Hi, we want an eyelash curler for our budget make-up range: the ordinary hand-squeezed kind, no heat and no battery. Buyers use it every morning in a damp bathroom, and the cheap ones they have now miss the lashes at the corners. Plan on 500,000 a year. It has to leave the shop at no more than 70 US cents, finished in gloss black.

It's worked with the thumb and one finger of one hand, opening as well as closing, and the hand should stay off the cheek. Any opening a finger goes through needs at least 13 x 20 mm. Shut, it should fit a pouch pocket 110 mm long and 70 mm wide, and weigh under 25 g. Work to an upper lash line up to 28 mm long, which wraps round the eyeball at 15 to 20 mm radius and arches at 35 to 50 mm seen from the front. Open, I want at least 5 mm for the lashes to go in. A 10 N squeeze should press them with at least 35 N, evenly from corner to corner, and leave nothing bent. No sharp edges near the eye, obviously. It should last three years of daily use. Customers should be able to change the soft part themselves, using the common refills, 32 mm long and 4 mm thick.

The maker is a small shop for wire and strip goods. They assemble by hand, so there's no time to adjust each one. Any shape that their wire bender can't form in one pass needs its own press tool, and we pay for that. Can you work out a design?

## Design

**What the brief comes down to**

The tool must turn 10 N at the finger into at least 35 N at the lashes, a gain of 3.5, within 110 mm. It must press evenly along a line curved in two directions. The worst load is the squeeze on a shut tool. Opening only has to overcome friction.

**1. Closing evenly: a sliding jaw, not a hinged one**

Plain scissors have the fewest pieces. With the finger about 10 mm from the lower end, a gain of 3.5 leaves at most (110 - 10) / 4.5 = 22 mm from pivot to jaw. The ends of a pad on a 17.5 mm radius lie 5.3 mm nearer the eye than its middle, so the bite would differ by about a quarter (5.3 / 22) between middle and ends. Pressing the jaw directly with the fingers keeps it parallel but has no gain: 10 N gives 10 N.

So a padded jaw slides on two posts against a fixed curved plate, driven by a lever and a link.

**2. Gain and opening**

The link hole is 10.5 mm from the pivot and the finger loop's centre 48 mm, a ratio of 4.6. The squeeze is not quite square to the long arm, which leaves about 4.4, or 44 N at the pad. With the jaws shut, the short arm stands within 2° of square to the posts, so almost none of this is lost sideways.

Opening the lever by 42° lowers the link hole by 10.5 x (sin 40° + sin 2°) = 7.1 mm. The hole also moves 2.5 mm sideways. The link is fixed to the jaw and reaches 25 mm below the eyes, so the jaw rocks about 6°. The bores of its eyes are only 1.2 mm long to allow this.

**3. Keeping the hand off the cheek**

The thumb loop stands 18 mm behind its shank. With the shank in line with the posts, it would press into the cheek. The shank therefore runs 28° outward from the posts, which keeps the loop 10 mm in front of them.

The pivot sits on a bracket 15.5 mm in front of the shank. With the pivot on the shank itself, the short arm would point outward to the jaw and a squeeze would open it, unless the handles crossed. Crossing them means leading the lever through or round the shank.

**4. Handles from folded wire**

A stamped frame would need round posts joined to it and would waste strip round the loop. One wire folded double gives the loop, shank, fork and both posts with no joint, in one pass of the wire bender. This choice serves the cost most. The lever is folded the same way.

Both are cold-drawn 304 wire, 2.2 mm, with a yield of about 500 MPa. The shank bends hardest just below the bracket: 10 N x 38 mm / (2 x 1.05 mm³) = 181 MPa. At 1.6 mm it would be about 470 MPa, next to yield. At 2.5 mm the wire's 16 g would grow by 29 % and take the tool past 27 g, over the limit.

**5. A lever that runs true without machining**

The lever's two ends are pressed to 0.9 mm and lie together as a 1.8 mm blade between cheeks 1.9 mm apart. The wire bender can't press wire flat, so the blade needs its own press tool, which you pay for. That tool also trims it and pierces both holes. The link's heads need a heading tool as well.

The bracket is 1 mm 304 strip, wrapped round both strands and pinched shut in front. The slot left at the pinch is 0.34 mm wide. The lever's tip lands on top of it and cannot enter, which makes the opening stop.

The rivet's 2.4 mm shoulder is 2.9 mm long: one cheek plus the gap. It bears on the far cheek, so setting the tail cannot clamp the lever.

**6. Meeting the lash line at every point**

Pad and plate share a 17.5 mm radius round the eyeball. Both rise at 22° from the corners to the middle, which from the front gives 17.5 / tan 22° = 43 mm. The plate is 1 mm strip, with edges rounded to 0.2 mm and a top that leans away from the lid.

The jaw is a channel of 0.5 mm strip, 3.4 mm wide inside, for a pad 3.5 mm wide. Lips 2.7 mm apart hold the pad without glue, so the user can change it. The plate's edge is centred over this opening, with 0.85 mm to spare on each side.

**7. Room for the paint**

The eyes are bored 2.55 mm for 2.2 mm posts. A coat of 0.02 mm on each surface leaves 0.27 mm. The blade's 0.1 mm of side play is nearly used up by the coat, so the joints are worked free after baking.

**Making the pieces**

- Frame: bent in one pass, ends chamfered, tumbled.
- Lever: bent, then swaged, trimmed and pierced, and tumbled.
- Link: 1.5 mm drawn 304 wire, headed at both ends while straight, then bent to a wishbone.
- Bracket: progressive die, with its far side left ajar to pass over the shank.
- Jaw: blanked, drawn in stages, trimmed, pierced, and tumbled until its edges are round to 0.2 mm. Lips and eyes are finished after the link is on.
- Plate: blanked, curved and flared in one stroke, trimmed, tumbled.
- Rivet: cold headed from 304, with a hollow tail.
- Pad: compression moulded silicone, parted halfway up its sides, away from the working face.
- Bought parts: none. Wire, strip and silicone come in as stock.

**Assembly**

1. Put the bracket on the shank, close and pinch it over a pin through its holes, and spot weld each side near the top of the wrap, where the shank bends less than below.
2. Thread the link through the lever's tip hole.
3. Weld the link's two heads under the jaw's floor in one stroke, against a copper bar in the channel. Close the lips and plunge the eyes.
4. Slide the jaw down the posts and bring the lever between the cheeks.
5. Insert the rivet and roll its tail over.
6. Weld the plate to the posts, its edge standing on a gauge bar in the shut jaw. The bar sets the height, so nobody adjusts anything.
7. Coat black, bake, and work the joints free.
8. Open the jaws and press the pad in past the lips.

**Check against the brief**

- Length and width, shut: met, 99 and 63 mm against 110 and 70 mm.
- Mass: met, 23 g against 25 g.
- Finger openings: met, 15 x 24 mm each against 13 x 20 mm.
- Lash gap: met, about 7 mm, and still over 6 mm if the jaw lags by the 1 mm of play in the link's hole; 5 mm is asked.
- Lash line: met for length, with a 32 mm pad for 28 mm of lashes. The radii of 17.5 and 43 mm lie mid-range; the fit at either extreme is to be tested.
- Force: met, about 44 N from 10 N, less perhaps a tenth for friction, which leaves 40 N against 35 N. Evenness from corner to corner is to be tested.
- Nothing bent at 10 N: met for the frame's shank. To be tested for the rest: I estimate 190 MPa in the posts, 170 MPa in the lever and 135 MPa in the link, well under the wire's yield, but local peaks in the strip of 204 MPa at the plate's welds and 270 MPa in the bracket's pinch, against about 230 MPa for annealed strip. Crimping hardens the pinch: a 2 mm mean radius strains the surface of 1 mm strip by 0.5 / 2 = 25 %, which roughly doubles the yield of 304. The test has to show that the heat of the spot welds beside it doesn't undo this; if it does, they must move further from the pinch. Nothing hardens the plate at its welds, so it is 1 mm strip: at 0.8 mm the peak would be 255 MPa, 11 % over yield, and it falls at least in proportion to the thickness, to 255 x 0.8 / 1 = 204 MPa. That is only 11 % under yield, on an estimate, so the welds are to be tested too.
- Refills: the seat suits 32 x 4 mm. Fit across makes is to be tested, since their widths may vary.
- Hand off the cheek: the shank's angle provides for it; to be tested on users.
- No sharp edges: to be tested. The plate's edges are rounded to 0.2 mm, but the jaw's thin lips are square when trimmed. The jaw is therefore tumbled after trimming, before the link goes on, until they are as round as the plate's. The strip has room for that: two edges of 0.2 mm take 0.4 of its 0.5 mm. Whether tumbling reaches this all along the lips is to be tested.
- Three years in a damp bathroom: to be tested. Stainless under the coat covers worn spots.
- Gloss black: not settled. The model only says black paint, so a gloss grade has to be specified.
- 70 cents: not costed. Folded wire, a single extra tool for the lever and no adjusting serve it. Before release, material, labour and coating have to be priced, and so do the tools for lever, link, bracket, jaw, plate, rivet and pad.

A risk I don't accept: the pad stands only about 0.7 mm above the outer lip, so a very hard squeeze may bring lashes against metal. The jaw needs a fixed stop on the frame that ends its stroke before that; its height has to be worked out so that 10 N still gives 35 N at the lashes, and tested with thin and soft refills, as 10 N already sinks the plate 0.45 mm into the pad.

Trade-off I accept: there is no return spring, so the fingers open the tool.

The model below still has no stop for a hard squeeze. Please don't release it for production until that is put right. It draws the jaw's lips square, as they are before tumbling.

design.py (build123d, millimetres) builds the pieces and their assembly, and ends with product, the parts list, where each made piece names the folder of its shop programs. Its other words: bodies: what moves as one, the first standing still; joins: how the copies of a body hold; joints: a tree, each at 0 in the pose drawn; holds_by: the pair that keeps a setting, or hand, or load; stops: copies that meet at the end of a range; loops: pins that close a linkage; order: each copy with the way it comes from, and how far; show: about six seconds of the product at work; stands: false if it is held, hung or bolted down; set: formed after fitting; along: threaded on before the wire is fixed; in_place: wound, tied or threaded where it sits; yearly: how many are made in a year; spec: the ratings, loads, sizes and flows of such a product.

FILE: design.py
"""Eyelash curler: a wire lever lifts a padded jaw along two posts against a curved plate."""

from math import acos, cos, degrees, radians, sin, tan

from build123d import *


# Frame and lever are each one wire, folded double. A corner of a wire is a place and its bend radius.
WIRE, WIRE_CHAMFER = 2.2, 0.4
FOLD_R = WIRE  # half a wire inside, the tightest that drawn wire takes
LOOP_Y = FOLD_R + 0.1  # half the spacing of the strands in a loop
SHANK_Y = 1.15  # half their spacing where they run side by side
LOOP = [(0, 0, 38), (2.8, -11.4, 6.7), (18.1, -7.7, 10.2), (16.9, 7.5, 13.4), (5.3, 15.9, 10), (3, 19.3, FOLD_R)]  # out, up, radius
SHANK = Pos(-1.3, 0, 10.8) * Rot(0, 2.2, 0)  # the frame's shank, from the start of its loop
WAIST, WAIST_R = 35, 30  # the strands close up here, under the bracket
FORK, FORK_R = 49, 8  # and part again here

# The head: z runs up the posts from under the shut jaw's eyes, x away from the eyelid.
HEAD = Pos(11, 0, 89) * Rot(0, 30, 0)
POST_TOP, POST_BEND, POST_BEND_R = 10.7, -15.5, 17  # the posts are straight over the jaw's whole stroke
JAW_R = 17.5  # centre line of pad and plate, round the eyeball
POST_ANGLE = 60  # sets the posts 33 apart
PLATE_T = 1  # thinner strip would yield at the welds
WELD_SINK = 0.04  # the plate sinks onto the round posts as it is welded
POST_CIRCLE = JAW_R + (PLATE_T + WIRE) / 2 - WELD_SINK
POST_Y = POST_CIRCLE * sin(radians(POST_ANGLE))
EYEBALL = Pos(-POST_CIRCLE * cos(radians(POST_ANGLE)), 0, 0)
EYES = [(0, POST_Y), (0, -POST_Y)]
ARCH_START, ARCH_ANGLE, ARCH_R = 1.8, 22, 6  # the jaws rise from the eyes to the middle, like the lid's edge
JAW_T = 0.5
JAW_W, JAW_H, JAW_CORNER, JAW_ANGLE = 4.4, 3.7, 1.1, 50
BULGE_H, BULGE_R = 4.2, 2  # the walls curl in toward a crown at this height
MOUTH = 2.7  # between the lips, which hold the pad down
EYE_H, EYE_END, EYE_ROUNDS = 1.7, 2.2, [0.4, 2]  # the wall steps up from the eye to the channel
EYE_HOLE = WIRE + 0.35  # room for the coat and for the scatter of the posts' spacing
BUSH_H, BUSH_ROUND = 1.2, 0.2  # the floor is plunged up inside each eye, so that no cut edge runs on the post
PAD_W, PAD_H, PAD_ANGLE, PAD_ROUND = JAW_W - 2 * JAW_T + 0.1, 4, 46, 1.6  # plain refill pad 32 x 4
PLATE_ANGLE, FLARE_START, FLARE_R, FLARE_ANGLE = 64, 11.4, 8, 45
PLATE_TOP = [(-2.6, 7), (0.1, 11.9), (12, 16)]  # the top edge, seen from the side
PLATE_SHOULDER = 3.5
PLATE_CORNER, PLATE_EDGE = 0.8, 0.2  # nothing sharp meets lid or lashes

# Bracket: x from the shank's centre line, z from the pivot.
BRACKET = SHANK * Pos(0, 0, 48)
BRACKET_T, REACH = 1, 15.5
BLADE_T = 1.8  # the lever's two leaves, closed on each other
CHEEK_GAP = BLADE_T + 0.1
WRAP_R, CHEEK_Y = (WIRE + BRACKET_T) / 2, (CHEEK_GAP + BRACKET_T) / 2
PINCH, PINCH_R = 65, 2  # the crimp closes the wrap so many degrees round the front of each strand, and the slot with it
PINCH_Y = SHANK_Y + (WRAP_R + PINCH_R) * cos(radians(PINCH)) - PINCH_R
SPREAD = degrees(acos(1 - (CHEEK_Y - PINCH_Y) / (2 * PINCH_R)))  # from the pinch out to the cheeks
AJAR = 40  # the far cheek stands so far open until it is crimped on the frame
WRAP_TOP, WRAP_BOTTOM, LUG = -3.6, -9, 2.6
CHEEK = [(2.2, WRAP_TOP, 4), (4.4, -4.7, 6), (REACH - LUG, -4.7, 4.4), (REACH - LUG, LUG, 2.5), (REACH + LUG, LUG, 2.5),
         (REACH + LUG, WRAP_BOTTOM, 8.6), (5.6, -8.6, 15), (2.2, WRAP_BOTTOM, 8)]  # x, z, radius
PIVOT = Pos((BRACKET * Pos(REACH, 0, 0)).position)

# Semi-tubular shoulder rivet
RIVET_HEAD, RIVET_DOME, RIVET_RIM = 4, 1.3, 0.3
SHOULDER_D, TAIL_D, TAIL_BORE, BORE_DEEP, CLINCH_D, CLINCH_H = 2.4, 1.5, 1, 0.4, 2.3, 0.3
SHOULDER_L = BRACKET_T + CHEEK_GAP
RIVET_PLAY = 0.1  # in all three holes; a pin holds the cheeks in line while they are crimped

# Lever, from the pivot. The blade is an arc; angles along it count from the pivot toward the loop.
BLADE_R, BLADE_SLOPE = 21, 46.5
TIP_AT, LINK_AT, ROOT_AT = -35, -29, 22.5
BLADE = [(TIP_AT, -1.8, 2.2), (0, -2.15, 2.15), (ROOT_AT, -1.7, 1.5)]  # angle, lower edge, upper edge
TIP_ROUND, RAMP, KNEE, KNEE_R = 0.9, 2.4, 7.4, 25
LINK_HOLE, PIVOT_HOLE = 2.5, SHOULDER_D + RIVET_PLAY
GRIP = Pos(8.9, 0, -46.5) * Rot(0, -3.3, 0)  # the lever's shank, from the start of its loop

# Link, in the head's frame
LINK_WIRE, LINK_KNEE, LINK_KNEE_R = 1.5, (5.9, -12.3), 8
NECK, NECK_R = 1.5, 1.5  # each leg turns square to the jaw's floor
LINK_ANGLE, FOOT_Y, FOOT_R = 28, 1.8, 1.5  # spread of the wishbone at the jaw and at the lever
FOOT_DROP = (LINK_HOLE - LINK_WIRE) / 2 - 0.05  # squeezed, the link bears on the bottom of the lever's hole
COLLAR_D, COLLAR_H = 2.1, 1  # each end is headed before the wire is bent
COLLAR_OUT = 0.4  # from the jaw's centre line to the middle of its flat underside

OPEN, SQUEEZE = 42, -2.5  # the lever's swing: until its tip lands on the bracket's pinch, and the plate is 0.45 into the pad


def at(place, *point):
    return (place * Pos(*point)).position


def doubled(corners):
    """A strand's corners, and back again along its twin."""
    return corners + [(Vector(p.X, -p.Y, p.Z), r) for p, r in reversed(corners)]


def loop(shank, side):
    return [(at(shank, side * out, LOOP_Y, up), r) for out, up, r in LOOP]


def on_blade(angle):
    """A place on the blade's centre line, with x along it."""
    return Rot(0, BLADE_SLOPE, 0) * Pos(0, 0, -BLADE_R) * Rot(0, angle, 0) * Pos(0, 0, BLADE_R)


def rise(x):
    return (x - ARCH_START) * tan(radians(ARCH_ANGLE))


FRAME_PATH = doubled([(at(HEAD, 0, POST_Y, POST_TOP), 0), (at(HEAD, 0, POST_Y, POST_BEND), POST_BEND_R),
                      (at(SHANK, 0, SHANK_Y, FORK), FORK_R), (at(SHANK, 0, SHANK_Y, WAIST), WAIST_R), *loop(SHANK, -1)])
HANDLE = [(at(on_blade(ROOT_AT), KNEE, SHANK_Y, 0), KNEE_R), *loop(GRIP, 1)]
COLLAR_X, COLLAR_Y, _ = at(EYEBALL * Rot(0, 0, LINK_ANGLE), JAW_R + COLLAR_OUT, 0, 0)
COLLARS = [Pos(COLLAR_X, y, rise(COLLAR_X)) * Rot(0, -ARCH_ANGLE, 0) for y in (COLLAR_Y, -COLLAR_Y)]  # under the jaw's floor
FOOT = (HEAD.inverse() * PIVOT * on_blade(LINK_AT)).position - Vector(0, 0, FOOT_DROP)
LINK_PATH = doubled([(COLLARS[0].position, 0), (at(COLLARS[0], 0, 0, -NECK), NECK_R),
                     (Vector(LINK_KNEE[0], (COLLAR_Y + FOOT_Y) / 2, LINK_KNEE[1]), LINK_KNEE_R),
                     (FOOT + Vector(0, FOOT_Y, 0), FOOT_R)])  # a V from the front, with a shallow knee from the side


def bent_wire(corners, d):
    with BuildPart() as wire:
        with BuildLine() as path:
            FilletPolyline([p for p, _ in corners], radius=[r for _, r in corners[1:-1]])
        with BuildSketch(Plane(corners[0][0], z_dir=corners[1][0] - corners[0][0])):
            Circle(d / 2)
        sweep(path=path.wire())
    return wire.part


def over(edge, radius):
    """All that lies over an edge of the head, as seen from the side."""
    with BuildPart() as room:
        with BuildSketch(Plane.XZ):
            with BuildLine():
                FilletPolyline(edge, radius=radius)
                Polyline(edge[-1], (edge[-1][0], 30), (edge[0][0], 30), edge[0])
            make_face()
        extrude(amount=30, both=True)
    return room.part


def over_arch(height):
    return over([(-15, height), (ARCH_START, height), (20, height + rise(20))], ARCH_R)


def rim(part, side):
    """The edges between a body's upright wall and its top (1) or bottom (-1)."""
    walls = part.faces().filter_by(lambda f: abs(f.normal_at().Z) < 0.01).edges()
    return part.faces().filter_by(lambda f: side * f.normal_at().Z > 0.5).edges().filter_by(lambda e: e in walls)


def jaw_plan(width):
    """An arc that swings out round each post."""
    with BuildSketch() as plan:
        with BuildLine(mode=Mode.PRIVATE) as spine:
            seat = CenterArc(EYEBALL.position, JAW_R, -JAW_ANGLE, 2 * JAW_ANGLE)
            TangentArc(seat @ 1, EYES[0], tangent=seat % 1)
            TangentArc(seat @ 0, EYES[1], tangent=-(seat % 0))
        SlotArc(spine.wire(), width)
    return plan.sketch


def trough(inset):
    """The jaw's outside as it is drawn, or with an inset of one thickness its inside."""
    with BuildPart() as body:
        extrude(jaw_plan(JAW_W - 2 * inset), 12, both=True)
        add(over_arch(inset), mode=Mode.INTERSECT)
        fillet(rim(body.part, -1), JAW_CORNER - inset)
    return body.part


def bulge(inset):
    """The same with its walls curled in."""
    with BuildPart() as body:
        add(trough(inset))
        add(over_arch(BULGE_H - inset), mode=Mode.SUBTRACT)
        fillet(rim(body.part, 1), BULGE_R - inset)
    return body.part


def over_rim(height):
    """All that lies over the jaw's rim: low round the eyes, and that high along the channel."""
    return over([(-5, EYE_H), (EYE_END, EYE_H), *[(x, height + rise(x)) for x in (EYE_END, 12)]], EYE_ROUNDS)


def folded_strip(half_plan, outline, reach):
    """The bracket's strip along a centre line, cut to an outline, with the rivet's two holes."""
    back = -2 * WRAP_R
    with BuildPart() as strip:
        with BuildSketch():
            trace([half_plan, half_plan.mirror(Plane.XZ)], line_width=BRACKET_T)
        extrude(amount=10, both=True)
        with BuildSketch(Plane.XZ):
            with BuildLine():
                FilletPolyline((back, WRAP_TOP), *[c[:2] for c in outline], (back, WRAP_BOTTOM), radius=[c[2] for c in outline])
                Line((back, WRAP_TOP), (back, WRAP_BOTTOM))
            make_face()
        extrude(amount=5, both=True, mode=Mode.INTERSECT)
        for d, way in ((SHOULDER_D, 1), (TAIL_D, -1)):
            with BuildSketch(Plane.XZ), Locations((reach, 0)):
                Circle((d + RIVET_PLAY) / 2)
            extrude(amount=5 * way, mode=Mode.SUBTRACT)
    return strip.part


def crimped_plan():
    """Half the bracket's centre line: its back, round a strand, in to the pinch, and out to the cheek."""
    with BuildLine() as plan:
        last = Line((-WRAP_R, 0), (-WRAP_R, SHANK_Y))
        for radius, angle in ((WRAP_R, -90 - PINCH), (PINCH_R, PINCH + SPREAD), (PINCH_R, -SPREAD)):
            last = JernArc(last @ 1, last % 1, radius, angle)
        Line(last @ 1, (REACH + 2 * LUG, CHEEK_Y))
    return plan.wire()


def blade_outline():
    with BuildSketch(Plane.XZ) as outline:
        with BuildLine():
            lower, upper = [ThreePointArc([Plane.XZ.to_local_coords(at(on_blade(row[0]), 0, 0, row[k])) for row in BLADE]) for k in (1, 2)]
            Line(lower @ 0, upper @ 0)
            Line(lower @ 1, upper @ 1)
        make_face()
        fillet(vertices().sort_by(Axis.X)[:2], TIP_ROUND)
    return outline.sketch


def make_frame():
    """One wire: post, fork, shank, thumb loop, fold, and back."""
    with BuildPart() as frame:
        add(bent_wire(FRAME_PATH, WIRE))
        chamfer(frame.faces().filter_by(GeomType.PLANE).edges(), WIRE_CHAMFER)
    return frame.part


def make_lever():
    """One wire folded at the tip of the finger loop; its ends are swaged flat against each other: the blade."""
    root, (_, lower, upper) = on_blade(ROOT_AT), BLADE[-1]
    with BuildPart() as lever:
        extrude(blade_outline(), BLADE_T / 2, both=True)
        for side in (1, -1):
            with BuildSketch(Plane(root * Pos(0, side * BLADE_T / 4, (lower + upper) / 2) * Rot(0, 90, 0))):
                Rectangle(upper - lower, BLADE_T / 2)
            with BuildSketch(Plane(root * Pos(RAMP, side * SHANK_Y, 0) * Rot(0, 90, 0))):
                Circle(WIRE / 2)
            loft()
        add(bent_wire(doubled([(at(root, RAMP, SHANK_Y, 0), 0), *HANDLE]), WIRE))
        for angle, d in ((0, PIVOT_HOLE), (LINK_AT, LINK_HOLE)):
            with Locations(on_blade(angle) * Rot(90, 0, 0)):
                Hole(d / 2, WIRE)
    return lever.part


def make_bracket():
    """A U round both strands of the shank, pinched shut in front of them; its two cheeks straddle the blade."""
    return folded_strip(crimped_plan(), CHEEK, REACH)


def make_rivet():
    """The shoulder bears on the far cheek, and the hollow tail rolls over too lightly to sink it in, so the lever stays free."""
    grip = SHOULDER_L + BRACKET_T
    with BuildPart() as rivet:
        with BuildSketch(Plane.XZ):
            with BuildLine():
                TangentArc((0, RIVET_DOME), (RIVET_HEAD / 2, RIVET_RIM), tangent=(1, 0))
                Polyline((RIVET_HEAD / 2, RIVET_RIM), (RIVET_HEAD / 2, 0), (SHOULDER_D / 2, 0), (SHOULDER_D / 2, -SHOULDER_L),
                         (TAIL_D / 2, -SHOULDER_L), (TAIL_D / 2, -grip), (CLINCH_D / 2, -grip))
                SagittaArc((CLINCH_D / 2, -grip), (TAIL_BORE / 2, -grip), CLINCH_H)
                Polyline((TAIL_BORE / 2, -grip), (TAIL_BORE / 2, BORE_DEEP - grip), (0, BORE_DEEP - grip), (0, RIVET_DOME))
            make_face()
        revolve(axis=Axis.Z)
    return rivet.part


def make_link():
    """A wishbone; its headed ends pass through the lever's hole and butt on the jaw's floor."""
    with BuildPart() as link:
        add(bent_wire(LINK_PATH, LINK_WIRE))
        with BuildSketch(*COLLARS):
            Circle(COLLAR_D / 2)
        extrude(amount=-COLLAR_H)
    return link.part


def make_jaw():
    """A drawn channel with a smooth floor and lips that close over the pad; a low eye runs on each post."""
    bore, bush = EYE_HOLE / 2, JAW_W / 2 - JAW_T
    with BuildPart() as bell_mouthed:
        with BuildSketch(Plane.XZ):
            with BuildLine():
                wall = FilletPolyline((JAW_W / 2, 0), (bore, 0), (bore, BUSH_H), (bore + 1.5 * BUSH_ROUND, BUSH_H), radius=[JAW_T, BUSH_ROUND])
                Polyline(wall @ 1, (0, JAW_H), (0, -JAW_T), wall @ 0)
            make_face()
        revolve(axis=Axis.Z)
    with BuildPart() as jaw:
        add(bulge(0))
        add(bulge(JAW_T), mode=Mode.SUBTRACT)
        add(extrude(jaw_plan(MOUTH), 12, mode=Mode.PRIVATE) & over_arch(BULGE_H / 2), mode=Mode.SUBTRACT)
        add(over_rim(JAW_H), mode=Mode.SUBTRACT)
        with Locations(*[(x, y, JAW_T) for x, y in EYES]):
            Cylinder(bush, BUSH_H - JAW_T, align=(Align.CENTER, Align.CENTER, Align.MIN))
        with Locations(*EYES):
            add(bell_mouthed.part, mode=Mode.SUBTRACT)
    return jaw.part


def make_pad():
    """A plain round-topped silicone strip; the jaw's lips press its shoulders, and the eyes stop its ends."""
    with BuildPart() as pad:
        with BuildSketch():
            with BuildLine(mode=Mode.PRIVATE) as spine:
                CenterArc(EYEBALL.position, JAW_R, -PAD_ANGLE, 2 * PAD_ANGLE)
            SlotArc(spine.wire(), PAD_W)
        extrude(amount=12)
        add(over_arch(JAW_T), mode=Mode.INTERSECT)
        add(over_arch(JAW_T + PAD_H), mode=Mode.SUBTRACT)
        fillet(rim(pad.part, 1), PAD_ROUND)
        fillet(rim(pad.part, -1), JAW_CORNER - JAW_T)
    return pad.part


def flared_wall(angle):
    """The plate's wall before it is trimmed, to that angle each side."""
    with BuildPart() as wall:
        with BuildSketch(Plane(EYEBALL * Rot(0, 0, -angle) * Rot(90, 0, 0))):
            with BuildLine():
                upright = Line((JAW_R, 0), (JAW_R, FLARE_START))
                JernArc(upright @ 1, upright % 1, FLARE_R, -FLARE_ANGLE)
            trace(line_width=PLATE_T)
        revolve(axis=Axis(EYEBALL), revolution_arc=2 * angle)
    return wall.part


def make_plate():
    """Rounded all round; its lower edge lands on the pad's centre line."""
    with BuildPart() as plate:
        add(flared_wall(PLATE_ANGLE))
        add(over_arch(JAW_T + PAD_H), mode=Mode.INTERSECT)
        add(over(PLATE_TOP, PLATE_SHOULDER), mode=Mode.SUBTRACT)
        ends = plate.faces().filter_by(lambda f: f.geom_type == GeomType.PLANE and abs(f.normal_at().Z) < 0.01)
        fillet([e for end in ends for e in end.edges().sort_by(Axis.Z)[::3]], PLATE_CORNER)
        sides = plate.faces().filter_by(lambda f: f.area > 100 or f.geom_type == GeomType.TORUS)
        fillet([e for e in sides.edges() if sum(e in side.edges() for side in sides) == 1], PLATE_EDGE)
    return plate.part


if __name__ == "__main__":
    assembly = Compound(children=[
        Location() * make_frame(),  # Frame-1
        BRACKET * make_bracket(),  # Bracket-1
        PIVOT * make_lever(),  # Lever-1
        PIVOT * Rot(90, 0, 0) * Pos(0, 0, CHEEK_GAP / 2 + BRACKET_T) * make_rivet(),  # Rivet-1
        HEAD * make_link(),  # Link-1
        HEAD * make_jaw(),  # Jaw-1
        HEAD * make_pad(),  # Pad-1
        HEAD * make_plate(),  # Plate-1
    ])

UP, FRONT, ACROSS = Plane(HEAD).z_dir, Plane(HEAD).x_dir, [0, -1, 0]
STEEL = {"material": "stainless steel 304", "finish": "black paint"}
DRAWN = {**STEEL, "temper": "cold-drawn +C800"}
product = {
    "name": "Eyelash curler",
    "yearly": 500000,
    "pieces": {
        "Frame": {"folder": "frame", **DRAWN},
        "Bracket": {"folder": "bracket", **STEEL, "set": True},
        "Lever": {"folder": "lever", **DRAWN},
        "Rivet": {"folder": "rivet", **STEEL, "set": True},
        "Link": {"folder": "link", **DRAWN},
        "Jaw": {"folder": "jaw", **STEEL, "set": True},
        "Pad": {"folder": "pad", "material": "silicone", "finish": "black rubber"},
        "Plate": {"folder": "plate", **STEEL},
    },
    "bodies": {"frame": ["Frame-1", "Bracket-1", "Rivet-1", "Plate-1"], "lever": ["Lever-1"], "jaw": ["Jaw-1", "Link-1", "Pad-1"]},
    "joins": [
        ["Bracket-1", "Frame-1", "crimp"],
        ["Bracket-1", "Frame-1", "weld"],  # a spot on each side, 1.5 under the wrap's top, where the shank bends half as hard as below it
        ["Plate-1", "Frame-1", "weld"],  # each round post is its own projection; a gauge bar in the shut jaw sets the plate's edge
        ["Link-1", "Jaw-1", "weld"],  # both heads in one stroke, against a copper bar in the channel before its lips are closed
        ["Rivet-1", "Bracket-1", "stake"],
        ["Pad-1", "Jaw-1", "press"],
    ],
    "joints": [
        {"name": "lever", "type": "hinge", "on": "frame", "moves": "lever", "at": PIVOT.position, "axis": ACROSS,
         "range": [SQUEEZE, OPEN], "holds_by": "hand"},
        {"name": "link", "type": "hinge", "on": "lever", "moves": "jaw", "at": at(HEAD, *FOOT), "axis": ACROSS},
    ],
    # the eyes run on the posts; they are short, so the jaw can rock as the link follows the lever's arc
    "loops": [{"between": ["frame", "jaw"], "type": "slot", "along": UP, "at": at(HEAD, 0, 0, (JAW_T + BUSH_H) / 2), "axis": ACROSS}],
    # the pad is a soft stop: a squeeze of 10 N presses it with 44 N, and a harder one sinks the plate further
    "stops": [{"joint": "lever", "at": OPEN, "between": ["Lever-1", "Bracket-1"]}, {"joint": "lever", "at": SQUEEZE, "between": ["Pad-1", "Plate-1"]}],
    "order": [
        {"put": ["Frame-1"]},
        {"put": ["Bracket-1"], "from": -Plane(BRACKET * Rot(0, 0, AJAR / 2)).x_dir, "travel": 25},
        {"group": "linkage", "steps": [{"put": ["Lever-1"]}, {"put": ["Link-1"], "in_place": "threaded"},
                                       {"put": ["Jaw-1"], "from": UP, "travel": 10}]},
        {"put": ["@linkage"], "from": UP, "travel": 40},
        {"put": ["Rivet-1"], "from": ACROSS, "travel": 10},
        {"put": ["Plate-1"], "from": UP, "travel": 15},
        {"put": ["Pad-1"], "path": [JAW_H * UP, 15 * FRONT]},
    ],
    "show": [{"move": {"lever": OPEN}, "seconds": 1.5}, {"move": {"lever": SQUEEZE}, "seconds": 1.5},
             {"move": {"lever": OPEN}, "seconds": 1.5}, {"move": {"lever": 0}, "seconds": 1.5}],
    "stands": False,
    "spec": {"size": [63, None, 100], "grams": 23, "loads": [{"joint": "lever", "newtons": 10}]},
}
